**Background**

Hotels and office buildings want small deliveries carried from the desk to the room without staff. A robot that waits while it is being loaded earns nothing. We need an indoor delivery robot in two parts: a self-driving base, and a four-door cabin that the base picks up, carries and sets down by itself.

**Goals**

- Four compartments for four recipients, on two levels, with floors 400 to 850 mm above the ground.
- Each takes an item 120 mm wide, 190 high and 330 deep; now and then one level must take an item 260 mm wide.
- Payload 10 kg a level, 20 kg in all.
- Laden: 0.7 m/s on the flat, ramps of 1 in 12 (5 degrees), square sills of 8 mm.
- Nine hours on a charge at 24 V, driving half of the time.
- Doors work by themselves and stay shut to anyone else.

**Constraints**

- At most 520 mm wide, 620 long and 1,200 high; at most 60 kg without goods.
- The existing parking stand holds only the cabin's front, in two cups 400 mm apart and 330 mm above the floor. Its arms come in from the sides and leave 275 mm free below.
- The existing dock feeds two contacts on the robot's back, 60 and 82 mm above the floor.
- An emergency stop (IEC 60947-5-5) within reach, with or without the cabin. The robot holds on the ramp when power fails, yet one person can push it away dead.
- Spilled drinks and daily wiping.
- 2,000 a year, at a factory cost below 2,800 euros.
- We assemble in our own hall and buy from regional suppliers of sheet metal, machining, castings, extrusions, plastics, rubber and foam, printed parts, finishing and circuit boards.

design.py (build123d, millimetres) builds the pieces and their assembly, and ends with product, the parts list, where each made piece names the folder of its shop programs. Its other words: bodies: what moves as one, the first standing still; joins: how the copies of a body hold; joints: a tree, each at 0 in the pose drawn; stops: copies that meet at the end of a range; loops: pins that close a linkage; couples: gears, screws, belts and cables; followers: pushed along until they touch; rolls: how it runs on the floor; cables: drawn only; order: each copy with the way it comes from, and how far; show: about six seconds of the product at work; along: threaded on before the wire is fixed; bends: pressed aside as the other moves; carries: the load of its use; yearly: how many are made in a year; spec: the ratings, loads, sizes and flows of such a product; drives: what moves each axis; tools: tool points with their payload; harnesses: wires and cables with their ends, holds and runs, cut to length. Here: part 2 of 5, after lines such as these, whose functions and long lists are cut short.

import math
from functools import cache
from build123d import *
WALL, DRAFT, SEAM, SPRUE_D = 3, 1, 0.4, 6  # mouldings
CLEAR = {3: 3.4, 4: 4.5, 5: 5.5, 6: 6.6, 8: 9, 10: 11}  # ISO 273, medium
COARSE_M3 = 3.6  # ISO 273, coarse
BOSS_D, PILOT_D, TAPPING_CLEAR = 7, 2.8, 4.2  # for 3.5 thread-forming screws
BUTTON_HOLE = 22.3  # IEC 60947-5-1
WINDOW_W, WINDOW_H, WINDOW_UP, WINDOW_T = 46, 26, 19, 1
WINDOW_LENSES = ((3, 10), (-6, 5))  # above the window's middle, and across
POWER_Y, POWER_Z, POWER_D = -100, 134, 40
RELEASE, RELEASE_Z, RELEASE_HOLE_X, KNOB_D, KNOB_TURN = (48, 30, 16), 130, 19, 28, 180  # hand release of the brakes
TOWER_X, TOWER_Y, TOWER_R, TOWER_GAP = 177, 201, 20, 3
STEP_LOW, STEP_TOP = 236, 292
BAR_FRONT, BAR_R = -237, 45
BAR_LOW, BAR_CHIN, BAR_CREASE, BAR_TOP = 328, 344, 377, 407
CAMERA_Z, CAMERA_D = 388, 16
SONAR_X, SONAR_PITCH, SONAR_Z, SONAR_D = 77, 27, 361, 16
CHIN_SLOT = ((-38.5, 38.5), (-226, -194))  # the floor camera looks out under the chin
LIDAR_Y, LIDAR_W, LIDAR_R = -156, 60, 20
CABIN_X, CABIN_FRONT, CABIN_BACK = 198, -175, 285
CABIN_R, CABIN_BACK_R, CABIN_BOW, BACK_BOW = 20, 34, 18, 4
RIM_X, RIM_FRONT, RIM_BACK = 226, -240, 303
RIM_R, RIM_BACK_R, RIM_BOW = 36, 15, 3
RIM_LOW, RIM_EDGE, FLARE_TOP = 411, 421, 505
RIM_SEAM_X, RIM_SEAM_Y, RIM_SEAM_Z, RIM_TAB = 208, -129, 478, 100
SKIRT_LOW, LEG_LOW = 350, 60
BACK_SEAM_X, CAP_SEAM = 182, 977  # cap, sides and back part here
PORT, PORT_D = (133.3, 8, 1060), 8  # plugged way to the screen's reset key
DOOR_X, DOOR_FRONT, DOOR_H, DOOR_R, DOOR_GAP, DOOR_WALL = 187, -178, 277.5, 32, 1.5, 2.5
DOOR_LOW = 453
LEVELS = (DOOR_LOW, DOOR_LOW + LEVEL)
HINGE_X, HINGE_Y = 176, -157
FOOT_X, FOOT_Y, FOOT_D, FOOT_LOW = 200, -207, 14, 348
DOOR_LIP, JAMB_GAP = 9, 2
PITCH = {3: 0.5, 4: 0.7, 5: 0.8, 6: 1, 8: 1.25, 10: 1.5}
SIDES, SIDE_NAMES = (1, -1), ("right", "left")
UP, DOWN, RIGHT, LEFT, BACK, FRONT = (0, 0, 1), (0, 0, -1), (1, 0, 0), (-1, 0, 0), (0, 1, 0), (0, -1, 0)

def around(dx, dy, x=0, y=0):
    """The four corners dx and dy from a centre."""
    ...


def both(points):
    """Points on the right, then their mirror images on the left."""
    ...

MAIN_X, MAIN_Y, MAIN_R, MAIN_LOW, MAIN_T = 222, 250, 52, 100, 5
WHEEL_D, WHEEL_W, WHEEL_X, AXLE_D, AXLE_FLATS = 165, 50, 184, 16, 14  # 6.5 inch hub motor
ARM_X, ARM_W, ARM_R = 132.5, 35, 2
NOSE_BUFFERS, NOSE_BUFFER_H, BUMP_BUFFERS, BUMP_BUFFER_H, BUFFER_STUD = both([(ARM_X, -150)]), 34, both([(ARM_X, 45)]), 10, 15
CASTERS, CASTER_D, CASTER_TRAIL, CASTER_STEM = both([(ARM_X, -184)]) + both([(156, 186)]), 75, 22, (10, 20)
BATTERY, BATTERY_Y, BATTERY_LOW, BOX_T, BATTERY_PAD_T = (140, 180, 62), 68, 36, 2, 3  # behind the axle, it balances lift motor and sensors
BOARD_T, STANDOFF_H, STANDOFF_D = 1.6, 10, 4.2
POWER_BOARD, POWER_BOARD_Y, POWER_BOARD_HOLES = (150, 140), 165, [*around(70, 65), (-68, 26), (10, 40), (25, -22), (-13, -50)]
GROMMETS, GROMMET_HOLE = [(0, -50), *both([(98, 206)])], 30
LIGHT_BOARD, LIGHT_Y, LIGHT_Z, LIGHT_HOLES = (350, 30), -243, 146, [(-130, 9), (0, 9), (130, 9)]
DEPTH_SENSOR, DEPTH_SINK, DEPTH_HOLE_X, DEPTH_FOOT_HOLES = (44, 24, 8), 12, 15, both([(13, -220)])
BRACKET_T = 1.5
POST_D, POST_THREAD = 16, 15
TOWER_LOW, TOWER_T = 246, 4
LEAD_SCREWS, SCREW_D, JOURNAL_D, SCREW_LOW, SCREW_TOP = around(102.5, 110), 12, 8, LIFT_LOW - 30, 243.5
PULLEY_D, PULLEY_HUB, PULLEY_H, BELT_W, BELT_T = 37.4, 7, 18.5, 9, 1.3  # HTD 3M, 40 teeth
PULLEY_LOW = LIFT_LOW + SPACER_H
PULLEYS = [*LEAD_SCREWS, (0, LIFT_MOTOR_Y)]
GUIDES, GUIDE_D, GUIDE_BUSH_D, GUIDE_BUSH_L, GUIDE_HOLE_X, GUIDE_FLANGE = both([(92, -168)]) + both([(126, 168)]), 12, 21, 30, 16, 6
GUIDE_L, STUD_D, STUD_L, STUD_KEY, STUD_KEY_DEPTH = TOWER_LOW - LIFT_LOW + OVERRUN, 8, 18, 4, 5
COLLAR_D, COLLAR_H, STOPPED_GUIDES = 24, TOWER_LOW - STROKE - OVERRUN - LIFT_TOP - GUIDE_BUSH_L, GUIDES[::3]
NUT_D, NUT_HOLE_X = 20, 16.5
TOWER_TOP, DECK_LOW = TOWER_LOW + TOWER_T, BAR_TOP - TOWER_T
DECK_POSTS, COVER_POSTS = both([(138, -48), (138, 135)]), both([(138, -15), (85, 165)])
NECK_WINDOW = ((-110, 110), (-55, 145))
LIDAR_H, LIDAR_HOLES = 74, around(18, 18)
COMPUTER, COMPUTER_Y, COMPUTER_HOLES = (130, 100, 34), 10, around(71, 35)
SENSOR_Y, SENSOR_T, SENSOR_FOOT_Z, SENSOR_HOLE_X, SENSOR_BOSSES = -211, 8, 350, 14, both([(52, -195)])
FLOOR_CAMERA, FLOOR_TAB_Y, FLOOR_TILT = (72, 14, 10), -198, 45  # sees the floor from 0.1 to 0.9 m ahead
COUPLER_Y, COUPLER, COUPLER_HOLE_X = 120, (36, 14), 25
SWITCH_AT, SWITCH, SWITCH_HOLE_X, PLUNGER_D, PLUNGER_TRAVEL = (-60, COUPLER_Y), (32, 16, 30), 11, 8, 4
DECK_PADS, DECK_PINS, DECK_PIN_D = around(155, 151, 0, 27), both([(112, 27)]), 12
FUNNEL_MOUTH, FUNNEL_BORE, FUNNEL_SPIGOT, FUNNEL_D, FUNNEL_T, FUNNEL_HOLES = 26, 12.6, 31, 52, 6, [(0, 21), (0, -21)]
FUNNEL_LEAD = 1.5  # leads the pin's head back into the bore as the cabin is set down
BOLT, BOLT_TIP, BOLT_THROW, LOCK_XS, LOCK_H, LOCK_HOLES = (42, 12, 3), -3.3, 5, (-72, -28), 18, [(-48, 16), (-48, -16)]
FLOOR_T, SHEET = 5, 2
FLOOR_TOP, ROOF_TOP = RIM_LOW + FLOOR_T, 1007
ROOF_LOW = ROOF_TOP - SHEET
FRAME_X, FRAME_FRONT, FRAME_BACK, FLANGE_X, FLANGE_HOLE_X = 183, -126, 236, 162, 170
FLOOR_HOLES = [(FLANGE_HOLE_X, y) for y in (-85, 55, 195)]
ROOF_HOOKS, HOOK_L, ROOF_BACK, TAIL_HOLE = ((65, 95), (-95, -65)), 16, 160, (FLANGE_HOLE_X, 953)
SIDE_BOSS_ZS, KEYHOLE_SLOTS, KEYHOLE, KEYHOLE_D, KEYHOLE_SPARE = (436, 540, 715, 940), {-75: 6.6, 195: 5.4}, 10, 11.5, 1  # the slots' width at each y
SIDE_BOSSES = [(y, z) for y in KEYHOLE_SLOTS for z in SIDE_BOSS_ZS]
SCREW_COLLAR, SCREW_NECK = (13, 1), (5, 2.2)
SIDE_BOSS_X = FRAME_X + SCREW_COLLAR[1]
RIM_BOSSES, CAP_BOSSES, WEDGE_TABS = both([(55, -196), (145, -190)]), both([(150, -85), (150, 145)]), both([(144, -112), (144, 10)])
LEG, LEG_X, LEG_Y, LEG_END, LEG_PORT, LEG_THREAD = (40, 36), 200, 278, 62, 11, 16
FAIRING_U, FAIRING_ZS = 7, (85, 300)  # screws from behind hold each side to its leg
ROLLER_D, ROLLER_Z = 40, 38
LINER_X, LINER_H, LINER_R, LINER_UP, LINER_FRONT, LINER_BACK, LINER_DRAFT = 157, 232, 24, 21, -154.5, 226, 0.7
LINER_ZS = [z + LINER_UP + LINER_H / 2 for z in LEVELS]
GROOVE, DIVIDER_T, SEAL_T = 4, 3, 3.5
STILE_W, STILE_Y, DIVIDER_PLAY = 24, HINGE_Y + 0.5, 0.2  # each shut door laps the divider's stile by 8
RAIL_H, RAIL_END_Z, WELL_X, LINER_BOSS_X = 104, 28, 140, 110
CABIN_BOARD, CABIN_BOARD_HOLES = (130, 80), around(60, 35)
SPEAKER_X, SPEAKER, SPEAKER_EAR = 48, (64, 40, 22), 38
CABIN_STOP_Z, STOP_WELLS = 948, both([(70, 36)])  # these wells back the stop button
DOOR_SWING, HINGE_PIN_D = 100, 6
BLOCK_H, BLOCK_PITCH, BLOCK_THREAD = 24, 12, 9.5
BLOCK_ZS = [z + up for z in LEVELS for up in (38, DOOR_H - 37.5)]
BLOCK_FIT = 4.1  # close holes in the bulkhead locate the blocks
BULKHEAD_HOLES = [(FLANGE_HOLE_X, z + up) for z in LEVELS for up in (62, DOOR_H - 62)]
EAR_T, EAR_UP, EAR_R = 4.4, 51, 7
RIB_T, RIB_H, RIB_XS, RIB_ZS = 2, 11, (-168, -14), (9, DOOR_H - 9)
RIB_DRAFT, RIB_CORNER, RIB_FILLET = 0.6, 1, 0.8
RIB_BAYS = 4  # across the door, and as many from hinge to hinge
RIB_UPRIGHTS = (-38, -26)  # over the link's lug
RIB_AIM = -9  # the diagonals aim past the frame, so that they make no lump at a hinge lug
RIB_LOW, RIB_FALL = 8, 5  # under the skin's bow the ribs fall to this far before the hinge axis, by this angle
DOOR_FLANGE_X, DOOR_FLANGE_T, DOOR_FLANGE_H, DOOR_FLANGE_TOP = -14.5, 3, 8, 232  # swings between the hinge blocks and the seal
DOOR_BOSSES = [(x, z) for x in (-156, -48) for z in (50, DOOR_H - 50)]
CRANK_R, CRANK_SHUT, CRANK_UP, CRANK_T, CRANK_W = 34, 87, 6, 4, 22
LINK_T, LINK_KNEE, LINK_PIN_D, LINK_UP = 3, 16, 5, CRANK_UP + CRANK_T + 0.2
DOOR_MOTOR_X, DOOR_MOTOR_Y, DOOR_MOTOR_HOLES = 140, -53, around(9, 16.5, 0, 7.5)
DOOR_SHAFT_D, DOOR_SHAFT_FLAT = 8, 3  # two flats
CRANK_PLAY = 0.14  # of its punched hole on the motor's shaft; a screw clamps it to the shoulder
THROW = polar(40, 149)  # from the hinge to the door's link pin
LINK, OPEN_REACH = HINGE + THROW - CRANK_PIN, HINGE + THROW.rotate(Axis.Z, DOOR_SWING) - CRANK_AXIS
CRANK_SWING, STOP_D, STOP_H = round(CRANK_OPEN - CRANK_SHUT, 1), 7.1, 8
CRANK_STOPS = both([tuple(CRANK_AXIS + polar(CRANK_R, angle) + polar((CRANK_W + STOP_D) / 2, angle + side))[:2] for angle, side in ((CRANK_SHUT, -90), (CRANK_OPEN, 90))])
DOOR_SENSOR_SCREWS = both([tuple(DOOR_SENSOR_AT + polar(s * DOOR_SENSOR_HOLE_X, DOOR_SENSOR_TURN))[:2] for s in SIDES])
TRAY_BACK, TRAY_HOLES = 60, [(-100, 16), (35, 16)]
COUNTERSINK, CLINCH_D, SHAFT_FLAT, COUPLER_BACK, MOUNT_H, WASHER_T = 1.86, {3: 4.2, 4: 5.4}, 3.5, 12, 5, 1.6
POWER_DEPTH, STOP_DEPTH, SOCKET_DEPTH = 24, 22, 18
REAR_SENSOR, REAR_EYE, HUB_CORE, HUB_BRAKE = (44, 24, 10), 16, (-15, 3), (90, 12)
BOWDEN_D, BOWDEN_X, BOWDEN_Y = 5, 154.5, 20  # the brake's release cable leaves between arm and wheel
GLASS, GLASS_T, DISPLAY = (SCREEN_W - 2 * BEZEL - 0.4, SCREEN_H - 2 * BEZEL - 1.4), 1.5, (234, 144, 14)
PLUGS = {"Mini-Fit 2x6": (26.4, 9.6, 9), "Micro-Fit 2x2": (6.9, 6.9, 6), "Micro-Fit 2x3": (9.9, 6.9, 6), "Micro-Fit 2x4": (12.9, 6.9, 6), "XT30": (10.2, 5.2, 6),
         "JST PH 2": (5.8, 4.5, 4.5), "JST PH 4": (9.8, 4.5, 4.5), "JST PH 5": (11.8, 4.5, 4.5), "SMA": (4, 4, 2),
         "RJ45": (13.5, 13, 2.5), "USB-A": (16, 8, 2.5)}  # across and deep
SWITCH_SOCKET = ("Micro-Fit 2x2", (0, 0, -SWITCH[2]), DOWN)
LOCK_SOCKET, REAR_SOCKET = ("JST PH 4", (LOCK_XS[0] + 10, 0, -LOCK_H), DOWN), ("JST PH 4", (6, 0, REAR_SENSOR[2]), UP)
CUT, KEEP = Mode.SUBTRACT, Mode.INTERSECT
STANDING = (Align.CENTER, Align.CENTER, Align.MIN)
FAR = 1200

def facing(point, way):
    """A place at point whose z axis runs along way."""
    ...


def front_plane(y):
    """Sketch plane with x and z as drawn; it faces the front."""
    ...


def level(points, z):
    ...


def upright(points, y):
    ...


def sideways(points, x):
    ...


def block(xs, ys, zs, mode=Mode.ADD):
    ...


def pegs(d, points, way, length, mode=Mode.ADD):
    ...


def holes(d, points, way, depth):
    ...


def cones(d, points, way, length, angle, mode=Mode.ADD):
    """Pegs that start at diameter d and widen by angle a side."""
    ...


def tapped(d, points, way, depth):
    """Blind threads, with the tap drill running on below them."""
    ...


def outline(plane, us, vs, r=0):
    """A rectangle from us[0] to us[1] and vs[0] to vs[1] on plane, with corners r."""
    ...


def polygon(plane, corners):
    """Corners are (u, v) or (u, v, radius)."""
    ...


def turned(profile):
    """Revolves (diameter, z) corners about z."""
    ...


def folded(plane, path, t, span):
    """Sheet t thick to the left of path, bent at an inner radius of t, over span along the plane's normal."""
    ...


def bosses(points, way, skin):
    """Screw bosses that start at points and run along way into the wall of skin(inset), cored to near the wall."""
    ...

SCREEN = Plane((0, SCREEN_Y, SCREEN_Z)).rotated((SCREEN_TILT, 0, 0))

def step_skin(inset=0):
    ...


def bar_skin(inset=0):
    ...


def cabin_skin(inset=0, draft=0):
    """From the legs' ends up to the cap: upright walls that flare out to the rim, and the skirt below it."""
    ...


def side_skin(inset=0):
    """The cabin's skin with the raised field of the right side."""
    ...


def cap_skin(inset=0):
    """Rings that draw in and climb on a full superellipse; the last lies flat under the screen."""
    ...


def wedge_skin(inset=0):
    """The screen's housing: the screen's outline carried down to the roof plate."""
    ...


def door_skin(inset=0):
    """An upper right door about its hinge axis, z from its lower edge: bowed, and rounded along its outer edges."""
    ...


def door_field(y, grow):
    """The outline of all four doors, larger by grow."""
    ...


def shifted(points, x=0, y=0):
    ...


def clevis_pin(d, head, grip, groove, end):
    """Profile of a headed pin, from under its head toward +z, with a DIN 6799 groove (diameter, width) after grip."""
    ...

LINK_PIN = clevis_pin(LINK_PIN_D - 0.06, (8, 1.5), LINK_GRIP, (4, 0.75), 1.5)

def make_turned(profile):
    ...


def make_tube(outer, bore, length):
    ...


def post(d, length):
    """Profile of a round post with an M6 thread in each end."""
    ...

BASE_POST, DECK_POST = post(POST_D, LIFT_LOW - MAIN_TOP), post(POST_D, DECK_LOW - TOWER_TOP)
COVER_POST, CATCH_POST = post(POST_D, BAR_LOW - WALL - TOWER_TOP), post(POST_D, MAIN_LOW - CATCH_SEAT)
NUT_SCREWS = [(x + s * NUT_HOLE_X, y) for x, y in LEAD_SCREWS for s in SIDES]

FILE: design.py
# ================================================================ tower
def make_tower_plate():
    under = Plane.XY.offset(TOWER_LOW)
    with BuildPart() as plate:
        extrude(outline(under, (9 - TOWER_X, TOWER_X - 9), (9 - TOWER_Y, TOWER_Y - 9), 14), TOWER_T)
        extrude(outline(under, (-60, 60), (0, 150), 15), TOWER_T, mode=CUT)
        for d, points in ((CLEAR[STUD_D], GUIDES), (CLEAR[6], DECK_POSTS + COVER_POSTS), (SCREW_D + 3, LEAD_SCREWS), (5, NUT_SCREWS),
                          (CLEAR[3], shifted(LIDAR_HOLES, y=LIDAR_Y)), (4, shifted(COMPUTER_HOLES, y=COMPUTER_Y))):
            holes(d, level(points, TOWER_LOW), UP, TOWER_T)
    return plate.part


def make_deck_post():
    return make_turned(DECK_POST)


def make_cover_post():
    return make_turned(COVER_POST)


def neck_openings(z):
    """Ways for cables, posts and screws where the two covers of the tower meet."""
    extrude(outline(Plane.XY.offset(z), *NECK_WINDOW, 15), WALL, mode=CUT)
    holes(POST_D + 1, level(DECK_POSTS, z), UP, WALL)
    holes(CLEAR[6], level(COVER_POSTS, z), UP, WALL)


def make_step_cover():
    half = LIDAR_W / 2 + 0.7
    with BuildPart() as cover:
        add(step_skin())
        add(step_skin(WALL), mode=CUT)
        extrude(outline(Plane.XY.offset(STEP_TOP - WALL), (-half, half), (LIDAR_Y - half, LIDAR_Y + half), LIDAR_R), WALL, mode=CUT)
        neck_openings(BAR_LOW - WALL)
    return cover.part


SONARS = [(s * SONAR_X + k * SONAR_PITCH / 2, SONAR_Z) for s in SIDES for k in SIDES]


@cache
def sensor_bar_blank():
    with BuildPart() as bar:
        add(bar_skin())
        add(bar_skin(WALL), mode=CUT)
        add(bosses(level(SENSOR_BOSSES, SENSOR_FOOT_Z), DOWN, bar_skin))
        neck_openings(BAR_LOW)
        extrude(outline(Plane.XY.offset(BAR_LOW), *CHIN_SLOT, 3), BAR_CHIN - BAR_LOW, mode=CUT)
    return bar.part


def sensor_bar_openings():
    with BuildPart() as eyes:
        pegs(CAMERA_D + 0.5, [(0, BAR_FRONT + 15, CAMERA_Z)], FRONT, 20)
        pegs(SONAR_D + 0.5, upright(SONARS, BAR_FRONT + 15), FRONT, 20)
    return {"-Y": eyes.part}


def make_sensor_bar():
    with BuildPart() as bar:
        add(sensor_bar_blank())
        add(sensor_bar_openings()["-Y"], mode=CUT)
    return bar.part


SENSORS = [(0, CAMERA_Z), *both([(SONAR_X, SONAR_Z)])]
SENSOR_SCREWS = [(x + s * SENSOR_HOLE_X, z) for x, z in SENSORS for s in SIDES]
FLOOR_TAB = Plane((0, FLOOR_TAB_Y, SENSOR_FOOT_Z)).rotated((180 - FLOOR_TILT, 0, 0))
FLOOR_SEAT = FLOOR_TAB.shift_origin(FLOOR_TAB.from_local_coords((0, -8)))


def make_sensor_bracket():
    half, face = SONAR_X + 24, front_plane(SENSOR_Y)
    with BuildPart() as bracket:
        folded(Plane.YZ, [(SENSOR_Y, CAMERA_Z + 11), (SENSOR_Y, SENSOR_FOOT_Z), (SENSOR_Y + 25, SENSOR_FOOT_Z)], BRACKET_T, (-half, half))
        extrude(outline(Plane.XY.offset(SENSOR_FOOT_Z), (-40, 40), (FLOOR_TAB_Y - 3, 0), 1), BRACKET_T, mode=CUT)
        tip = FLOOR_SEAT.from_local_coords((0, -8))
        folded(Plane.YZ, [(FLOOR_TAB_Y - 5, SENSOR_FOOT_Z), (FLOOR_TAB_Y, SENSOR_FOOT_Z), (tip.Y, tip.Z)], BRACKET_T, (-22, 22))
        holes(CLEAR[3], [FLOOR_SEAT.from_local_coords((s * SENSOR_HOLE_X, 0)) for s in SIDES], -FLOOR_SEAT.z_dir, BRACKET_T)
        for x, z in SENSORS:
            extrude(outline(face, (x - 7, x + 7), (z - 5, z + 20), 3), -BRACKET_T, mode=CUT)
        for s in SIDES:
            extrude(outline(face, (s * 24, s * 2 * half), (SONAR_Z + 11, CAMERA_Z + 20), 3), -BRACKET_T, mode=CUT)
        holes(CLEAR[3], upright(SENSOR_SCREWS, SENSOR_Y), BACK, BRACKET_T)
        holes(TAPPING_CLEAR, level(SENSOR_BOSSES, SENSOR_FOOT_Z), UP, BRACKET_T)
    return bracket.part


COUPLER_SCREWS, SWITCH_SCREWS = both([(COUPLER_HOLE_X, COUPLER_Y)]), shifted(both([(SWITCH_HOLE_X, 0)]), *SWITCH_AT)
FUNNEL_SCREWS, LOCK_SCREWS = (both(shifted(points, *DECK_PINS[0])) for points in (FUNNEL_HOLES, LOCK_HOLES))


def coupler_opening(z, t):
    x, y = (size / 2 + 0.5 for size in COUPLER)
    extrude(outline(Plane.XY.offset(z), (-x, x), (COUPLER_Y - y, COUPLER_Y + y), 2), t, mode=CUT)
    holes(COARSE_M3, level(COUPLER_SCREWS, z), UP, t)


def make_deck():
    gap = WALL + 1
    x, front, back = TOWER_X - gap, (BAR_FRONT + gap, BAR_R - gap), (TOWER_Y - gap, TOWER_R)
    with BuildPart() as deck:
        extrude(polygon(Plane.XY.offset(DECK_LOW), [(-x, *front), (x, *front), (x, *back), (-x, *back)]), TOWER_T)
        for d, points in ((CLEAR[6], DECK_POSTS), (FUNNEL_SPIGOT + 0.2, DECK_PINS), (4, FUNNEL_SCREWS + LOCK_SCREWS),
                          (PLUNGER_D + 1, [SWITCH_AT]), (COARSE_M3, SWITCH_SCREWS)):
            holes(d, level(points, DECK_LOW), UP, TOWER_T)
        coupler_opening(DECK_LOW, TOWER_T)
    return deck.part


FUNNEL = [(FUNNEL_BORE, FUNNEL_LEAD - FUNNEL_T), (FUNNEL_BORE + 2 * FUNNEL_LEAD, -FUNNEL_T),
          (FUNNEL_D - 1, -FUNNEL_T), (FUNNEL_D, 0.5 - FUNNEL_T), (FUNNEL_D, 0), (FUNNEL_SPIGOT, 0), (FUNNEL_SPIGOT, TOWER_T - 0.5),
          (FUNNEL_SPIGOT - 1, TOWER_T), (FUNNEL_MOUTH, TOWER_T), (FUNNEL_BORE, TOWER_T - (FUNNEL_MOUTH - FUNNEL_BORE) / 2)]


def make_deck_funnel():
    """z from the deck's underside. Its lower face backs the bolt."""
    with BuildPart() as funnel:
        turned(FUNNEL)
        holes(CLEAR[4], level(FUNNEL_HOLES, 0), DOWN, FUNNEL_T)
    return funnel.part


PIN_NECK, PIN_HEAD, PIN_L = 13, 17.5, 21.5  # from under the cabin's floor; the neck leaves the bolt free as the laden cabin sinks on its pads
LOCATING_PIN = [(0, -14), (4.6, -14), (6, -13.3), (6, -2), (4.6, -2), (4.6, 0), (DECK_PIN_D, 0), (DECK_PIN_D, PIN_NECK), (6, PIN_NECK), (6, PIN_HEAD),
                (DECK_PIN_D, PIN_HEAD), (DECK_PIN_D, PIN_HEAD + 0.8), (4, PIN_L), (0, PIN_L)]


def make_locating_pin():
    return make_turned(LOCATING_PIN)


# ================================================================ cabin: frame
LEG_SCREWS = both([(LEG_X + s * LEG_PORT, LEG_Y) for s in SIDES])
BLOCK_HOLES = [(FLANGE_HOLE_X, z + s * BLOCK_PITCH / 2) for z in BLOCK_ZS for s in SIDES]
RAIL_HOLES = [(FLANGE_HOLE_X, z + s * RAIL_END_Z) for z in LINER_ZS for s in SIDES]


def liner_taper(y):
    return (y - LINER_FRONT) * math.tan(math.radians(LINER_DRAFT))


def make_cabin_floor():
    x, front, back = RIM_X - 6, (RIM_FRONT + 8, RIM_R - 4), (RIM_BACK - 8, RIM_BACK_R - 4)
    with BuildPart() as floor:
        extrude(polygon(Plane.XY.offset(RIM_LOW), [(-x, *front), (x, *front), (x, *back), (-x, *back)]), FLOOR_T)
        extrude(outline(Plane.XY.offset(RIM_LOW), (-98, 98), (-125, 90), 25), FLOOR_T, mode=CUT)
        for d, points in ((CLEAR[6], LEG_SCREWS + both([(FOOT_X, FOOT_Y)])), (CLEAR[4], both(FLOOR_HOLES)), (TAPPING_CLEAR, RIM_BOSSES), (6.2, DECK_PINS)):
            holes(d, level(points, RIM_LOW), UP, FLOOR_T)
        coupler_opening(RIM_LOW, FLOOR_T)
    return floor.part


def make_rear_leg():
    """An extruded profile with two M6 screw ports, z from its lower end."""
    length, ports, wall = RIM_LOW - LEG_END, both([(LEG_PORT, 0)]), 2
    with BuildPart() as leg:
        with BuildSketch():
            RectangleRounded(*LEG, 10)
            RectangleRounded(LEG[0] - 2 * wall, LEG[1] - 2 * wall, 10 - wall, mode=CUT)
            Rectangle(LEG[0] - wall, 2.5)
            with Locations(*ports):
                Circle(5.5)
                Circle((6 - PITCH[6]) / 2, mode=CUT)
        extrude(amount=length)
        holes(6, level(ports, length), DOWN, LEG_THREAD)
        holes(6, level(ports[:1], 0), UP, LEG_THREAD)
        for s in SIDES:
            holes(PILOT_D, [(FAIRING_U, s * LEG[1] / 2, z - LEG_END) for z in FAIRING_ZS], (0, -s, 0), wall)
    return leg.part


@cache
def make_side_frame():
    """The right one: a web with four flanges turned inward."""
    front, back, bend = FRAME_FRONT, FRAME_BACK, 2 * SHEET
    web = Plane.YZ.offset(FRAME_X - SHEET)
    with BuildPart() as frame:
        extrude(polygon(web, [(front + bend, FLOOR_TOP + bend), (back - bend, FLOOR_TOP + bend), (back - bend, ROOF_LOW - 40),
                              (back - 70, ROOF_LOW - bend), (front + bend, ROOF_LOW - bend)]), SHEET)
        folded(Plane.XY, [(FLANGE_X, front), (FRAME_X, front), (FRAME_X, front + 10)], SHEET, (FLOOR_TOP + bend, ROOF_LOW - bend))
        folded(Plane.XY, [(FRAME_X, back - 10), (FRAME_X, back), (FLANGE_X, back)], SHEET, (FLOOR_TOP + bend, ROOF_LOW - 40))
        folded(Plane.XZ, [(FLANGE_X, FLOOR_TOP), (FRAME_X, FLOOR_TOP), (FRAME_X, FLOOR_TOP + 10)], SHEET, (10 - back, -front - 10))
        folded(Plane.XZ, [(FRAME_X, ROOF_LOW - 10), (FRAME_X, ROOF_LOW), (FLANGE_X, ROOF_LOW)], SHEET, (-ROOF_BACK + 30, -front - 10))
        for ys in ((-58, 48), (72, 178)):
            for z in LEVELS:
                extrude(outline(web, ys, (z + 40, z + 222), 15), SHEET, mode=CUT)
        with BuildSketch(web):
            for y, z in SIDE_BOSSES:
                low = z - SCREW_NECK[0] / 2 - KEYHOLE_SPARE * (z > SIDE_BOSS_ZS[0])
                with Locations((y, (low + z + KEYHOLE) / 2)):
                    SlotOverall(z + KEYHOLE - low, KEYHOLE_SLOTS[y], rotation=90)
            with Locations(*shifted(SIDE_BOSSES, y=KEYHOLE)):
                Circle(KEYHOLE_D / 2)
        extrude(amount=SHEET, mode=CUT)
        holes(CLEAR[4], [(FRAME_X, y, z + up) for z in LEVELS for y, up in TRAY_HOLES], LEFT, SHEET)
        for z in BLOCK_ZS:  # room for the heads of the hinge blocks' screws
            extrude(outline(front_plane(front), (FLANGE_X - 5, FLANGE_HOLE_X + 4.5), (z - 12, z + 12), 3), -SHEET, mode=CUT)
        holes(CLINCH_D[4], upright(BULKHEAD_HOLES, front), BACK, SHEET)
        holes(CLINCH_D[4], upright([*RAIL_HOLES, TAIL_HOLE], back), FRONT, SHEET)
        holes(CLINCH_D[4], level(FLOOR_HOLES, FLOOR_TOP), UP, SHEET)
    return frame.part


def mirrored(piece):
    with BuildPart() as other:
        mirror(piece, Plane.YZ)
    return other.part


def make_side_frame_left():
    return mirrored(make_side_frame())


DOOR_MOTOR_SCREWS = both(shifted(DOOR_MOTOR_HOLES, DOOR_MOTOR_X, DOOR_MOTOR_Y))


def make_drive_tray():
    """Carries a level's two door motors; the liner rests on its rear flange. z from its underside."""
    x, rest = FRAME_X - SHEET, LINER_UP
    with BuildPart() as tray:
        folded(Plane.XZ, [(-x, 25), (-x, 0), (x, 0), (x, 25)], SHEET, (8 - TRAY_BACK, -FRAME_FRONT - 8))
        folded(Plane.YZ, [(0, 0), (TRAY_BACK, 0), (TRAY_BACK, rest)], SHEET, (-LINER_X + LINER_R, LINER_X - LINER_R))
        extrude(outline(front_plane(TRAY_BACK), (-12, 12), (rest - GROOVE - 1, rest + 5), 2), SHEET, mode=CUT)
        holes(12, both([(DOOR_MOTOR_X, DOOR_MOTOR_Y, 0)]), UP, SHEET)
        holes(CLEAR[3], level(DOOR_MOTOR_SCREWS + DOOR_SENSOR_SCREWS, 0), UP, SHEET)
        holes(STOP_D, level(CRANK_STOPS, 0), UP, SHEET)
        holes(CLINCH_D[4], sideways(TRAY_HOLES, x), LEFT, 2 * x)
    return tray.part


def runner_half(y):
    """Half the width of a divider's edge, which widens with the draft of its channel."""
    return DIVIDER_T / 2 + liner_taper(LINER_BACK) - liner_taper(y)


def liner_section(y, inset):
    """A liner's outline with the channels that guide its divider."""
    less = inset + liner_taper(y)
    channel = runner_half(y) + DIVIDER_PLAY + WALL - inset
    with BuildSketch(front_plane(y)) as section:
        RectangleRounded(2 * (LINER_X - less), LINER_H - 2 * less, LINER_R - less)
        Rectangle(2 * channel, LINER_H + 2 * (GROOVE - less))
    return section.sketch


def make_bulkhead():
    face = front_plane(FRAME_FRONT)
    with BuildPart() as wall:
        extrude(outline(face, (-FRAME_X - 3, FRAME_X + 3), (FLOOR_TOP + 1, ROOF_LOW - 2 * SHEET), 10), SHEET)
        front, top = FRAME_FRONT - SHEET, ROOF_TOP + 0.4 + SHEET
        for span in ROOF_HOOKS:
            folded(Plane.YZ, [(front + HOOK_L, top), (front, top), (front, ROOF_LOW - 8)], SHEET, span)
        for z, low in zip(LINER_ZS, LEVELS):
            extrude(Pos(Z=z + 0.1) * liner_section(FRAME_FRONT, -0.45), SHEET, mode=CUT)
            for s in SIDES:
                extrude(outline(face, (s * 104, s * 151), (low + LINK_UP - 3, low + LINK_UP + LINK_T + 3), 2), SHEET, mode=CUT)
        for d, points in ((BLOCK_FIT, BLOCK_HOLES), (CLEAR[4], BULKHEAD_HOLES)):
            holes(d, upright(both(points), FRAME_FRONT), FRONT, SHEET)
    return wall.part


SPEAKER_SCREWS = both([(SPEAKER_X + s * SPEAKER_EAR, 0) for s in SIDES])


def make_back_rail():
    """About the middle of its front face. The lower one carries the door board, the upper one the speakers."""
    z = RAIL_H / 2
    with BuildPart() as rail:
        folded(Plane.YZ, [(12, z), (0, z), (0, -z), (12, -z)], SHEET, (-FRAME_X + 3, FRAME_X - 3))
        for d, points in ((CLEAR[4], around(FLANGE_HOLE_X, RAIL_END_Z)), (CLINCH_D[4], both([(WELL_X, 0)]) + STOP_WELLS), (TAPPING_CLEAR, both([(LINER_BOSS_X, 0)])),
                          (STANDOFF_D, CABIN_BOARD_HOLES), (CLINCH_D[3], SPEAKER_SCREWS)):
            holes(d, upright(points, 0), BACK, SHEET)
    return rail.part


def make_roof_plate():
    """Carries the cap and the screen's housing. It slides forward under the bulkhead's hooks; its tails are screwed to the side frames."""
    edge = FRAME_X - 4
    half = [(140, -146.5, 5), (140, FRAME_FRONT, 3), (edge, FRAME_FRONT, 5), (edge, ROOF_BACK)]
    tail = [(ROOF_BACK - 5, ROOF_LOW), (ROOF_BACK + 20, ROOF_LOW), (FRAME_BACK, ROOF_LOW - 20), (FRAME_BACK, TAIL_HOLE[1] - 9)]
    with BuildPart() as roof:
        extrude(polygon(Plane.XY.offset(ROOF_LOW), half + [(-x, *rest) for x, *rest in half[::-1]]), SHEET)
        for span in ((edge - 30, edge), (-edge, 30 - edge)):
            folded(Plane.YZ, tail, SHEET, span)
        holes(CLEAR[4], upright(both([TAIL_HOLE]), FRAME_BACK), BACK, SHEET)
        for left, right in ROOF_HOOKS:
            extrude(outline(Plane.XY.offset(ROOF_LOW), (left - 1, right + 1), (CABIN_FRONT, FRAME_FRONT + 2.5)), SHEET, mode=CUT)
        for d, points in ((TAPPING_CLEAR, CAP_BOSSES), (CLINCH_D[4], WEDGE_TABS)):
            holes(d, level(points, ROOF_LOW), UP, SHEET)
    return roof.part


@cache
def liner_skin(inset=0):
    with BuildPart() as skin:
        loft([liner_section(LINER_FRONT - 2 - inset, inset), liner_section(LINER_BACK - inset, inset)], ruled=True)
    return skin.part


def before_liner():
    """What lies in front of a liner's mouth, which stands upright once the liner is tipped."""
    with BuildPart() as room:
        extrude(outline(Plane((0, LINER_FRONT, 0)).rotated((90 + LINER_DRAFT, 0, 0)), (-CABIN_X, CABIN_X), (-LINER_H, LINER_H)), 10)
    return room.part


def make_liner():
    """z from the middle of its mouth. It is fitted tipped by its draft, so that its floor lies level."""
    with BuildPart() as liner:
        add(liner_skin())
        add([liner_skin(WALL), before_liner()], mode=CUT)
        tips = both([(LINER_BOSS_X, FRAME_BACK - 0.05, liner_taper(FRAME_BACK))])
        cones(BOSS_D, tips, FRONT, FRAME_BACK - LINER_BACK, DRAFT)
        cones(PILOT_D, tips, FRONT, FRAME_BACK - LINER_BACK, -0.6, CUT)
        cones(SPRUE_D - 0.4, [(0, FRAME_BACK - 0.05, 0)], FRONT, FRAME_BACK - LINER_BACK, DRAFT)  # what is left of the sprue
    return liner.part


DIVIDER_BACK = LINER_BACK - WALL - 2 * DIVIDER_PLAY


def make_divider():
    """Its runners fill the liner's channels. Its stile stands behind both doors, so it draws out only while both are open."""
    half = lambda y: LINER_H / 2 + GROOVE - WALL - liner_taper(y)
    front, back, tall, headroom = LINER_FRONT + 1.5, DIVIDER_BACK, LINER_H / 2 - WALL - 2, 2 * DIVIDER_PLAY
    nose = [(STILE_Y - z * math.tan(math.radians(LINER_DRAFT)), z) for z in (tall, -tall)]
    lower, upper = [(y, -half(y)) for y in (front, back)], [(y, half(y) - headroom) for y in (back, front)]
    with BuildPart() as divider:
        for edge, inward in ((lower, DIVIDER_T), (upper, -DIVIDER_T)):
            extrude(polygon(Plane.YZ, edge + shifted(edge[::-1], y=inward)), runner_half(front), taper=DRAFT)
        extrude(polygon(Plane.XY, [(0, front), (runner_half(front), front), (runner_half(back), back), (0, back)]), LINER_H, both=True, mode=KEEP)
        extrude(polygon(Plane.YZ, [*nose, (front, -tall), *lower, *upper, (front, tall)]), DIVIDER_T / 2)
        extrude(polygon(Plane.YZ, nose + shifted(nose[::-1], DIVIDER_T)), STILE_W / 2, taper=DRAFT)
        mirror(about=Plane.YZ)
    return divider.part


def make_door_seal():
    """Soft open-cell foam on a liner's mouth, open at the channels for the divider; the shut doors press it by 1, with 0.5 N m each."""
    x, z, face, gap = LINER_X, LINER_H / 2, front_plane(LINER_FRONT), runner_half(LINER_FRONT) + DIVIDER_PLAY
    with BuildPart() as seal:
        extrude(liner_section(LINER_FRONT, 0), SEAL_T)
        extrude(outline(face, (4 - x, x - 4), (4 - z, z - 4), LINER_R - 4), SEAL_T, mode=CUT)
        extrude(outline(face, (-gap, gap), (-z - 2 * GROOVE, z + GROOVE - WALL)), SEAL_T, mode=CUT)
    return seal.part


# ================================================================ cabin: covers
FOOT_L = RIM_LOW - FOOT_LOW
FRONT_FOOT = [(0, 0), (5, 0), (FOOT_D - 2, 4), (FOOT_D - 2, 5), (9, 5), (9, 8.2), (FOOT_D, 8.2), *post(FOOT_D, FOOT_L)[7:]]


def make_front_foot():
    """Its cone finds the parking stand's cup; an O-ring in the groove cushions it."""
    return make_turned(FRONT_FOOT)


def make_rim():
    sill = DOOR_LOW - JAMB_GAP
    with BuildPart() as room:
        add(cabin_skin(WALL, DRAFT))
        block((-FAR, FAR), (-FAR, FAR), (sill - WALL, FAR), CUT)
    with BuildPart() as rim:
        add(cabin_skin(0, DRAFT))
        add(room.part, mode=CUT)
        extrude(outline(Plane.XY.offset(RIM_LOW), (-RIM_SEAM_X, RIM_SEAM_X), (RIM_FRONT - 20, RIM_SEAM_Y)), sill - RIM_LOW, taper=0.6, mode=KEEP)
        add(bosses(level(RIM_BOSSES, FLOOR_TOP), UP, cabin_skin))
        block((-RIM_TAB / 2, RIM_TAB / 2), (RIM_FRONT + 0.4, RIM_FRONT + WALL - 0.2), (RIM_LOW - 3, RIM_LOW))
    return rim.part


def beside_side():
    """All that is left to the doors, the rim and the back cover."""
    with BuildPart() as rest:
        extrude(polygon(Plane.XY, [(-FAR, -FAR), (DOOR_X + JAMB_GAP, -FAR), (DOOR_X + JAMB_GAP, 0), (BACK_SEAM_X, 0), (BACK_SEAM_X, FAR), (-FAR, FAR)]), FAR)
        sill, x = DOOR_LOW - JAMB_GAP + SEAM, RIM_SEAM_X + SEAM
        corners = [(0, 0), (x, 0), (x, sill), (DOOR_X + 2 * JAMB_GAP + 1, sill + 0.3), (DOOR_X + JAMB_GAP, RIM_SEAM_Z), (0, RIM_SEAM_Z)]
        extrude(polygon(front_plane(RIM_SEAM_Y + SEAM), corners), 200)
    return rest.part


@cache
def side_shell_blank():
    """The right one as moulded: jamb, raised field, flare, and the skirt that sweeps down into the leg's fairing."""
    hem = [(RIM_FRONT - 20, RIM_LOW), (-222, RIM_LOW, 4), (-204, SKIRT_LOW, 8), (222, SKIRT_LOW - 45, 60), (254, LEG_LOW, 8),
           (RIM_BACK + 20, LEG_LOW), (RIM_BACK + 20, 0), (RIM_FRONT - 20, 0)]
    with BuildPart() as side:
        add(side_skin())
        add(side_skin(WALL), mode=CUT)
        add(beside_side(), mode=CUT)
        extrude(polygon(Plane.YZ, hem), 2 * RIM_X, mode=CUT)
        add(bosses(sideways(SIDE_BOSSES, SIDE_BOSS_X), RIGHT, side_skin))
    return side.part


def on_fairing(s, z):
    """A place on the bowed back of a leg's fairing, z outward."""
    x, run = LEG_X + FAIRING_U, RIM_X - RIM_BACK_R
    return facing((s * x, RIM_BACK - BACK_BOW * (x / run) ** 2, z), (2 * s * BACK_BOW * x / run ** 2, 1, 0))


@cache
def make_side_shell():
    with BuildPart() as side:
        add(side_shell_blank())
        with Locations(*[on_fairing(1, z) for z in FAIRING_ZS]):
            Cylinder(TAPPING_CLEAR / 2, 3 * WALL, mode=CUT)
    return side.part


def make_side_shell_left():
    return mirrored(make_side_shell())


WELLS = both([(WELL_X, z) for z in LINER_ZS]) + shifted(STOP_WELLS, y=LINER_ZS[1])


@cache
def back_skin(inset=0):
    """The cabin's skin with six screw wells that reach the back rails, and a flat for the stop button."""
    with BuildPart() as skin:
        add(cabin_skin(inset))
        cones(12 + 1.6 * inset, upright(WELLS, FRAME_BACK + SHEET + WALL - inset), BACK, 56, 2, CUT)
        if not inset:
            holes(34, [(0, CABIN_BACK - 0.5, CABIN_STOP_Z)], BACK, 5)
    return skin.part


def back_field():
    x = BACK_SEAM_X - SEAM
    with BuildPart() as field:
        block((-x, x), (FRAME_BACK - 10, FAR), (SKIRT_LOW - 20, FAR))
    return field.part


def make_back_cover():
    with BuildPart() as cover:
        add(back_skin())
        add(back_skin(WALL), mode=CUT)
        add(back_field(), mode=KEEP)
        holes(CLEAR[4], upright(WELLS, FRAME_BACK), BACK, 10)
        holes(BUTTON_HOLE, [(0, CABIN_BACK - 10, CABIN_STOP_Z)], BACK, 20)
        with BuildSketch(front_plane(CABIN_BACK + 5)):  # speaker grilles above, vents below
            with Locations(*both([(SPEAKER_X, z) for z in LINER_ZS])):
                with GridLocations(0, 9, 1, 5):
                    SlotOverall(SPEAKER[0], 3)
        extrude(amount=15, mode=CUT)
    return cover.part


def cap_openings():
    with BuildPart() as openings:
        extrude(door_field(FRAME_FRONT, JAMB_GAP), 80)
        add(wedge_skin(-SEAM))
    return openings.part


def make_top_cap():
    with BuildPart() as cap:
        add(cap_skin())
        add(cap_skin(WALL), mode=CUT)
        add(cap_openings(), mode=CUT)
        add(bosses(level(CAP_BOSSES, ROOF_TOP), UP, cap_skin))
    return cap.part

def cable_arch():
    with BuildPart() as arch:
        extrude(polygon(front_plane(60), [(-22, ROOF_TOP - 1), (22, ROOF_TOP - 1), (20, ROOF_TOP + 20, 5), (-20, ROOF_TOP + 20, 5)]), 40)
    return arch.part


@cache
def screen_housing_blank():
    with BuildPart() as housing:
        add(wedge_skin())
        for x, y in WEDGE_TABS:
            extrude(outline(Plane.XY.offset(ROOF_TOP), (x - 13, x + 13), (y - 12, y + 12), 3), WALL)
        add(wedge_skin(WALL), mode=CUT)
        holes(CLEAR[4], level(WEDGE_TABS, ROOF_TOP), UP, WALL)
        for depth, x, y, shift in ((GLASS_T, GLASS[0] / 2 + 0.2, GLASS[1] / 2 + 0.45, -0.25), (WALL + 1, DISPLAY[0] / 2 + 2, DISPLAY[1] / 2 + 2, 0)):
            extrude(outline(SCREEN.offset(-depth), (-x, x), (shift - y, shift + y), 1.5), 10, dir=UP, mode=CUT)
        add(cable_arch(), mode=CUT)
    return housing.part


def make_screen_housing():
    with BuildPart() as housing:
        add(screen_housing_blank())
        holes(PORT_D, [PORT], LEFT, 2 * WALL)
    return housing.part


# ================================================================ doors
def behind_door():
    """What lies behind a door's rim, which reaches further back along the outer edge."""
    with BuildPart() as room:
        corners = [(0, -60), (0, DOOR_H - 17), (DOOR_LIP - 1, DOOR_H - 5), (DOOR_LIP - 1, DOOR_H + 60), (80, DOOR_H + 60), (80, -60)]
        extrude(polygon(Plane.YZ, corners), 300, both=True)
    return room.part


@cache
def make_door_skin():
    """Upper right; turned over, lower left."""
    with BuildPart() as door:
        add(door_skin())
        add(door_skin(DOOR_WALL), mode=CUT)
        add(behind_door(), mode=CUT)
        add(bosses(upright(DOOR_BOSSES, -DOOR_WALL), FRONT, door_skin))
    return door.part


def make_door_skin_left():
    return mirrored(make_door_skin())


def door_ear(eye, roots, z):
    """A lug round eye that grows from the inner panel between roots, drafted both ways from the panel's back."""
    lean = 30 * math.tan(math.radians(0.6))
    with BuildPart() as ear:
        with BuildSketch(Plane.XY.offset(z)):
            with Locations(eye):
                Circle(EAR_R)
            add(polygon(Plane.XY, roots))
        extrude(amount=EAR_T, both=True)
        half = [(-30, EAR_T / 2 - lean), (0, EAR_T / 2), (30, EAR_T / 2 - lean)]
        extrude(polygon(Plane.YZ, [(y, z + h) for y, h in half] + [(y, z - h) for y, h in half[::-1]]), 80, both=True, mode=KEEP)
    return ear.part


EAR_ZS, BUSH_D = (EAR_UP + EAR_T / 2, DOOR_H - EAR_UP - EAR_T / 2), 8


def rib_top(x):
    return x, x * math.tan(math.radians(RIB_FALL)) - RIB_LOW


def door_ribs():
    """A frame with a diagonal lattice, which keeps the door from twisting. Two diagonals lead to each hinge lug."""
    (free, hinged), (low, high) = RIB_XS, RIB_ZS
    xs = [RIB_AIM + (free - RIB_AIM) * k / RIB_BAYS for k in range(RIB_BAYS + 1)]
    zs = [low, *(EAR_ZS[0] + (EAR_ZS[1] - EAR_ZS[0]) * k / RIB_BAYS for k in range(RIB_BAYS + 1)), high]
    root, tip = RIB_T / 2, RIB_T / 2 - RIB_H * math.tan(math.radians(RIB_DRAFT))
    with BuildPart() as ribs:
        extrude(outline(front_plane(-DOOR_WALL), (free - root, hinged + root), (low - root, high + root), RIB_CORNER + RIB_T), RIB_H, taper=RIB_DRAFT)
        with BuildSketch(front_plane(-DOOR_WALL - RIB_H)):
            add(outline(Plane.XY, (free + tip, hinged - tip), (low + tip, high - tip)))
            with Locations(*[(x, DOOR_H / 2) for x in RIB_UPRIGHTS]):
                Rectangle(2 * tip, DOOR_H, mode=CUT)
            add([outline(Plane.XY, (RIB_UPRIGHTS[0], hinged), (z - 2 * tip, z + 2 * tip)) for z in EAR_ZS], mode=CUT)
            for i, (x0, x1) in enumerate(zip(xs, xs[1:])):
                for j, (z0, z1) in enumerate(zip(zs, zs[1:])):
                    SlotCenterPoint(((x0 + x1) / 2, (z0 + z1) / 2), (x0, z0 if (i + j) % 2 else z1), 2 * tip, mode=CUT)
            fillet(vertices(), RIB_CORNER)
        extrude(amount=-RIB_H, taper=RIB_DRAFT, mode=CUT)
        extrude(polygon(Plane.XY, [(0, 0), rib_top(0), rib_top(-HINGE_X), (-HINGE_X, 0)]), DOOR_H, mode=KEEP)
    return ribs.part


@cache
def door_panel_blank():
    """A right door's inner panel as moulded, about the hinge axis. A flange on its back ties the link's lug to both hinge lugs."""
    edge, lug_z, half = DOOR_WALL + 0.6, CRANK_UP + CRANK_T / 2, DOOR_FLANGE_T / 2
    flange = [(RIB_XS[0], lug_z - half), (DOOR_FLANGE_X + half, lug_z - half, 2 * DOOR_FLANGE_T), (DOOR_FLANGE_X + half, DOOR_FLANGE_TOP),
              (DOOR_FLANGE_X - half, DOOR_FLANGE_TOP), (DOOR_FLANGE_X - half, lug_z + half, DOOR_FLANGE_T), (RIB_XS[0], lug_z + half)]
    hinge_root = [rib_top(DOOR_FLANGE_X), rib_top(-10), (0, -EAR_R + 0.5), (0, EAR_R - 1), (DOOR_FLANGE_X, EAR_R - 1)]
    link_root = [(THROW.X - 45, -1), (THROW.X + 13, -1), (THROW.X + EAR_R, THROW.Y), (THROW.X - EAR_R, THROW.Y)]
    with BuildPart() as panel:
        extrude(outline(front_plane(0), (DOOR_GAP / 2 - HINGE_X + edge, -10), (edge, DOOR_H - edge), 8), DOOR_WALL)
        add(door_ribs())
        extrude(-polygon(front_plane(0), flange).face(), DOOR_FLANGE_H, taper=RIB_DRAFT)
        flat = panel.faces().filter_by(Plane.XZ).filter_by_position(Axis.Y, -DOOR_WALL - 0.1, 0.1)
        fillet([e for e in flat.edges() if e.is_interior], RIB_FILLET)
        for z in EAR_ZS:
            add(door_ear((0, 0), hinge_root, z))
        add(door_ear((THROW.X, THROW.Y), link_root, lug_z))
        holes(TAPPING_CLEAR, upright(DOOR_BOSSES, 0), FRONT, DOOR_WALL)
    return panel.part


@cache
def make_door_panel():
    with BuildPart() as panel:
        add(door_panel_blank())
        holes(BUSH_D, [(0, 0, 0)], UP, DOOR_H)
        holes(LINK_PIN_D, [THROW], UP, EAR_UP)
    return panel.part


def make_door_panel_left():
    return mirrored(make_door_panel())


BLOCK_SEAT = FRAME_FRONT - SHEET - HINGE_Y
BLOCK_SCREWS = [(FLANGE_HOLE_X - HINGE_X, BLOCK_SEAT, s * BLOCK_PITCH / 2) for s in SIDES]


def make_hinge_block():
    """A slice of an extruded profile, about the hinge axis. Its neck leans inward, clear of the door's edge."""
    with BuildPart() as lug:
        with BuildSketch():
            Circle(6.5)
            add(polygon(Plane.XY, [(2.7, 2.2), (-7, 14, 1.5), (3, 14, 2), (3, BLOCK_SEAT, 1), (-16, BLOCK_SEAT, 1), (-16, 13.5, 4), (-2.7, -2.2)]))
        extrude(amount=BLOCK_H / 2, both=True)
        holes(HINGE_PIN_D, [(0, 0, -BLOCK_H / 2)], UP, BLOCK_H)
        chamfer([e for e in lug.edges().filter_by(GeomType.CIRCLE) if abs(e.radius - HINGE_PIN_D / 2) < 0.01], 0.5)
        tapped(4, BLOCK_SCREWS, FRONT, BLOCK_THREAD)
    return lug.part


HINGE_GRIP = EAR_T + BLOCK_H + 1.7
HINGE_PIN = clevis_pin(HINGE_PIN_D - 0.05, (9, 1.5), HINGE_GRIP, (5, 0.75), 1.5)


def make_hinge_pin():
    return make_turned(HINGE_PIN)


def make_door_crank():
    with BuildPart() as crank:
        with BuildSketch():
            with Locations((CRANK_R / 2, 0)):
                SlotCenterToCenter(CRANK_R, CRANK_W)
        extrude(amount=CRANK_T)
        with BuildSketch():
            Circle((DOOR_SHAFT_D + CRANK_PLAY) / 2)
            Rectangle(2 * DOOR_SHAFT_D, 2 * DOOR_SHAFT_FLAT + CRANK_PLAY, mode=KEEP)
        extrude(amount=CRANK_T, mode=CUT)
        holes(LINK_PIN_D, [(CRANK_R, 0, 0)], UP, CRANK_T)
    return crank.part


def make_door_link():
    """Its knee passes round the motor's shaft when the door is shut."""
    knee = (CRANK_R, -LINK_KNEE)
    with BuildPart() as link:
        with BuildSketch():
            for eye in (0, LINK.length):
                SlotCenterPoint(((eye + knee[0]) / 2, knee[1] / 2), knee, 2 * EAR_R)
            fillet(vertices().sort_by_distance((CRANK_R, 0, 0))[0], EAR_R)
        extrude(amount=LINK_T)
        holes(LINK_PIN_D, [(0, 0, 0), (LINK.length, 0, 0)], UP, LINK_T)
    return link.part


def make_link_pin():
    return make_turned(LINK_PIN)


# ================================================================ boards
def bare_board(size, points, d):
    with BuildPart() as board:
        with BuildSketch():
            Rectangle(*size)
        extrude(amount=BOARD_T)
        holes(d, level(points, 0), UP, BOARD_T)
    return board.part


def make_power_board():
    return bare_board(POWER_BOARD, POWER_BOARD_HOLES, 3.2)


def make_door_board():
    return bare_board(CABIN_BOARD, CABIN_BOARD_HOLES, 3.2)


def make_light_board():
    return bare_board(LIGHT_BOARD, LIGHT_HOLES, 3.7)


# ================================================================ bought units
AXLE_END = ARM_X - ARM_W / 2 - 1 - WHEEL_X


def make_hub_stator():
    """About the wheel's middle, z outward. The cable leaves the flatted axle's end; the stub on the collar takes the brake's release cable."""
    shoulder = ARM_X + ARM_W / 2 - WHEEL_X
    with BuildPart() as stator:
        turned([(0, AXLE_END), (AXLE_D - 1, AXLE_END), (AXLE_D, AXLE_END + 0.5), (AXLE_D, shoulder), (20, shoulder), (20, HUB_CORE[0]),
                (112, HUB_CORE[0]), (112, HUB_CORE[1]), (20, HUB_CORE[1]), (20, 21), (0, 21)])
        for s in SIDES:
            block((s * (AXLE_FLATS / 2 - 0.02), s * AXLE_D), (-AXLE_D, AXLE_D), (AXLE_END, shoulder), CUT)
        pegs(BOWDEN_D + 1, [(0, 0, BOWDEN_X - WHEEL_X)], RIGHT, BOWDEN_Y)
    return stator.part


def make_hub_rotor():
    z = WHEEL_W / 2
    return make_turned([(20.06, -z), (44, -z), (52, 3 - z), (130, 3 - z), (130, z - 3), (52, z - 3), (44, z), (0, z), (0, 21.2), (20.06, 21.2),
                        (20.06, 15.2), (113, 15.2), (113, -15.2), (20.06, -15.2)])


def make_tyre():
    z = WHEEL_W / 2 - 1
    return make_turned([(130, -z), (WHEEL_D, -z, 9), (WHEEL_D, z, 9), (130, z)])


def make_caster_stem():
    """z from the face of its hexagon."""
    d, length = CASTER_STEM
    with BuildPart() as stem:
        turned([(0, length), (d, length), (d, -6), (42, -6), (42, -12), (12, -12), (12, -16), (18, -16), (18, -18), (0, -18)])
        with BuildSketch():
            RegularPolygon(15, 6, major_radius=False)
        extrude(amount=-6)
    return stem.part


def make_caster_fork():
    axle = CASTER_D / 2 - MAIN_LOW
    with BuildPart() as fork:
        turned([(12.06, -12), (44, -12), (44, -21), (0, -21), (0, -18.1), (18.2, -18.1), (18.2, -15.9), (12.06, -15.9)])
        extrude(polygon(Plane.YZ, [(-18, -21), (20, -21), (CASTER_TRAIL + 15, axle - 13, 10), (CASTER_TRAIL - 12, axle - 13, 10)]), 6, both=True)
        holes(10.06, [(-10, CASTER_TRAIL, axle)], RIGHT, 20)
    return fork.part


def make_twin_wheel(d, gap, width, axle):
    half = [(axle, gap), (d, gap, 2), (d, gap + width, 3), (d - 12, gap + width), (d - 16, gap + width - 2), (0, gap + width - 2)]
    return make_turned(half + [(size, -z, *r) for size, z, *r in half[::-1]])


def make_roller_stem():
    """z from its shoulder."""
    axle = ROLLER_Z - LEG_END
    with BuildPart() as stem:
        turned([(0, -3), (17, -3), (17, 0), (6, 0), (6, 12), (0, 12)])
        block((-2.5, 2.5), (-7, 7), (axle - 7, -3))
        holes(6.06, [(-5, 0, axle)], RIGHT, 10)
    return stem.part


def make_flanged_bush(bore, outer, length, flange):
    """z from under its 1 mm flange."""
    return make_turned([(bore, -length), (outer - 0.6, -length), (outer, 0.3 - length), (outer, 0), (flange, 0), (flange, 1), (bore, 1)])


def make_buffer(rubber):
    """z from its seat; rubber is its profile from the tip's edge to the seat."""
    return make_turned([(0, rubber[0][1]), *rubber, (6, 0), (6, BUFFER_STUD), (0, BUFFER_STUD)])


def make_grommet():
    d = GROMMET_HOLE
    return make_turned([(d - 5, -2, 1), (d + 5, -2, 1), (d + 5, 0), (d, 0), (d, MAIN_T), (d + 5, MAIN_T), (d + 5, MAIN_T + 2, 1), (d - 5, MAIN_T + 2, 1)])


def make_battery():
    with BuildPart() as pack:
        Box(*BATTERY, align=STANDING)
        fillet(pack.edges(), 4)
    return pack.part


def mouths(*sockets):
    for plug, point, way in sockets:
        width, height, depth = PLUGS[plug]
        with Locations(facing(point, way)):
            if plug == "SMA":
                Cylinder(width / 2, 2 * depth, mode=CUT)
            else:
                Box(width + 0.4, height + 0.4, 2 * depth + 0.4, mode=CUT)


def make_flanged_case(width, depth, height, screws, sockets):
    """A ribbed electronics case on a 3 mm flange."""
    x = screws[0][0]
    with BuildPart() as case:
        block((-x - 6, x + 6), (-depth / 2, depth / 2), (0, 3))
        Box(width, depth, height, align=STANDING)
        for k in range(6):
            block((-width, width), (-depth / 2 + 6 + 7 * k, -depth / 2 + 10 + 7 * k), (height - 4, height), CUT)
        holes(CLEAR[4], level(screws, 0), UP, 3)
        mouths(*sockets.values())
    return case.part


def make_panel_unit(head, neck, depth):
    """A button or socket: z from the panel's face; head is its profile outside."""
    return make_turned([(0, -depth), (neck - 2, -depth), (neck - 2, -12), (neck, -12), (neck, 0), *head])


def make_power_button():
    return make_panel_unit([(POWER_D, 0), (POWER_D - 2, 1.5), (POWER_D - 8, 1.5), (POWER_D - 9, 0.7), (0, 0.7)], 22, POWER_DEPTH)


def make_stop_button():
    return make_panel_unit([(29, 0), (29, 4), (18, 4), (18, 9), (32, 9), (32, 18, 5), (0, 18)], 22, STOP_DEPTH)


def make_charging_socket():
    return make_panel_unit([(24, 0), (24, 6, 2), (0, 6)], 16, SOCKET_DEPTH)


def release_drum(play=0):
    """Profile of the knob's spindle and cable drum, or of the room that they turn in."""
    return [(0, -12 - play), (20 + play, -12 - play), (20 + play, play - 4), (8 + play, play - 4), (8 + play, 0)]


def make_release_unit():
    """z from its face, which is screwed to the hatch; undone, it lets the hatch come off over its knob. A cable leaves each end."""
    with BuildPart() as unit:
        with BuildSketch():
            RectangleRounded(*RELEASE[:2], 4)
        extrude(amount=-RELEASE[2])
        add(make_turned([*release_drum(0.06), (0, 0)]), mode=CUT)
        holes(3, both([(RELEASE_HOLE_X, 0, 0)]), DOWN, 6)
    return unit.part


def make_release_knob():
    with BuildPart() as knob:
        turned([*release_drum(), (KNOB_D, 0), (KNOB_D, 5, 1), (0, 5)])
        with BuildSketch():
            SlotOverall(KNOB_D - 3, 7, rotation=90)
        extrude(amount=18)
    return knob.part


def make_deck_switch():
    """z from the deck's underside."""
    with BuildPart() as switch:
        with BuildSketch():
            RectangleRounded(*SWITCH[:2], 2)
        extrude(amount=-SWITCH[2])
        holes(PLUNGER_D + 0.06, [(0, 0, 0)], DOWN, 14)
        holes(PLUNGER_D + 3.06, [(0, 0, -16)], UP, 4 + PLUNGER_TRAVEL)  # 2 of overtravel
        holes(3, both([(SWITCH_HOLE_X, 0, 0)]), DOWN, 6)
        mouths(SWITCH_SOCKET)
    return switch.part


def make_switch_plunger():
    tip = RIM_LOW - DECK_LOW
    return make_turned([(0, -14), (PLUNGER_D + 3, -14), (PLUNGER_D + 3, -12), (PLUNGER_D, -12), (PLUNGER_D, tip, 2), (0, tip)])


def make_sensor_case(size, hole_x, eyes=(), eye_d=0, reach=0):
    """z from its back, which has two M3 threads."""
    with BuildPart() as case:
        Box(*size, align=STANDING)
        if eyes:
            pegs(eye_d, level(eyes, size[2]), UP, reach - size[2])
            cones(eye_d - 8, level(eyes, reach - 1), UP, 1, 65, CUT)
        holes(3, both([(hole_x, 0, 0)]), UP, 6)
    return case.part


def make_depth_sensor():
    with BuildPart() as sensor:
        add(make_sensor_case(DEPTH_SENSOR, DEPTH_HOLE_X))
        for up, d in WINDOW_LENSES:
            pegs(d, [(0, up, 0)], UP, DEPTH_SINK + WINDOW_T)
    return sensor.part


def make_rear_sensor():
    """z inward from its face, which is screwed to the hatch."""
    with BuildPart() as sensor:
        add(make_sensor_case(REAR_SENSOR, DEPTH_HOLE_X))
        pegs(REAR_EYE, [(0, 0, 0)], DOWN, SHEET + 1)
        mouths(REAR_SOCKET)
    return sensor.part


def make_lidar():
    with BuildPart() as lidar:
        with BuildSketch():
            RectangleRounded(LIDAR_W, LIDAR_W, LIDAR_R)
        extrude(amount=LIDAR_H)
        fillet(lidar.edges().group_by(Axis.Z)[-1], 4)
        holes(3, level(LIDAR_HOLES, 0), UP, 6)
    return lidar.part


def make_worm_motor(xs, ys, height, can_d, can_l, shaft_d, screws, screw_d):
    """z from its mounting face, the output on the z axis; the can points to +y."""
    with BuildPart() as motor:
        extrude(outline(Plane.XY, xs, ys, 3), -height)
        pegs(can_d, [(0, ys[1], -height / 2)], BACK, can_l)
        holes(shaft_d + 0.04, [(0, 0, 0)], DOWN, height - 4)
        holes(2 * shaft_d + 1, [(0, 0, -9.9)], DOWN, 6.2)
        holes(screw_d, level(screws, 0), DOWN, 8)
    return motor.part


def make_motor_shaft(d, length, flat_from, flat, thread=0, sides=(1,)):
    """An output shaft with its worm wheel; z from the motor's mounting face."""
    with BuildPart() as shaft:
        turned([(0, -20), (d, -20), (d, -16), (2 * d, -16), (2 * d, -10), (d, -10), (d, length), (0, length)])
        for s in sides:
            block((s * flat, s * d), (-d, d), (flat_from, length), CUT)
        if thread:
            holes(thread, [(0, 0, length)], DOWN, 8)
    return shaft.part


def make_lead_screw():
    """z from the floor."""
    shoulder = PULLEY_LOW + PULLEY_H
    with BuildPart() as screw:
        turned([(0, SCREW_LOW), (JOURNAL_D - 1, SCREW_LOW), (JOURNAL_D, SCREW_LOW + 0.5), (JOURNAL_D, shoulder), (SCREW_D, shoulder),
                (SCREW_D, SCREW_TOP - 1), (SCREW_D - 2, SCREW_TOP), (0, SCREW_TOP)])
        block((SHAFT_FLAT, JOURNAL_D), (-4, 4), (PULLEY_LOW + 0.5, PULLEY_LOW + PULLEY_HUB), CUT)
    return screw.part


def make_lead_nut():
    with BuildPart() as nut:
        turned([(SCREW_D + 0.1, 0), (42, 0), (42, -5), (NUT_D, -5), (NUT_D, -17), (NUT_D - 2, -18), (SCREW_D + 0.1, -18)])
        holes(4, both([(NUT_HOLE_X, 0, 0)]), DOWN, 5)
    return nut.part


def make_pulley():
    rim = PULLEY_D + 6
    with BuildPart() as pulley:
        turned([(JOURNAL_D, 0), (20, 0), (20, PULLEY_HUB), (rim, PULLEY_HUB), (rim, PULLEY_HUB + 1), (PULLEY_D, PULLEY_HUB + 1),
                (PULLEY_D, PULLEY_H - 1), (rim, PULLEY_H - 1), (rim, PULLEY_H), (JOURNAL_D, PULLEY_H)])
        holes(4, [(0, 0, PULLEY_HUB / 2)], RIGHT, 12)
    return pulley.part


def make_belt():
    loop = [PULLEYS[k] for k in (4, 0, 2, 3, 1)]
    with BuildPart() as belt:
        for reach, mode in ((PULLEY_D / 2 + BELT_T, Mode.ADD), (PULLEY_D / 2, CUT)):
            with BuildSketch():
                Polygon(*loop, align=None)
                offset(amount=reach)
            extrude(amount=BELT_W, mode=mode)
    return belt.part


def make_guide_bush():
    with BuildPart() as bush:
        with BuildSketch():
            SlotOverall(2 * GUIDE_HOLE_X + 12, 26)
        extrude(amount=GUIDE_FLANGE)
        pegs(GUIDE_BUSH_D, [(0, 0, 0)], UP, GUIDE_BUSH_L)
        holes(GUIDE_D, [(0, 0, 0)], UP, GUIDE_BUSH_L)
        holes(CLEAR[4], both([(GUIDE_HOLE_X, 0, 0)]), UP, GUIDE_FLANGE)
    return bush.part


def make_stop_collar():
    with BuildPart() as collar:
        add(make_tube(COLLAR_D, GUIDE_D, COLLAR_H))
        holes(4, [(0, 0, COLLAR_H / 2)], RIGHT, COLLAR_D)
    return collar.part
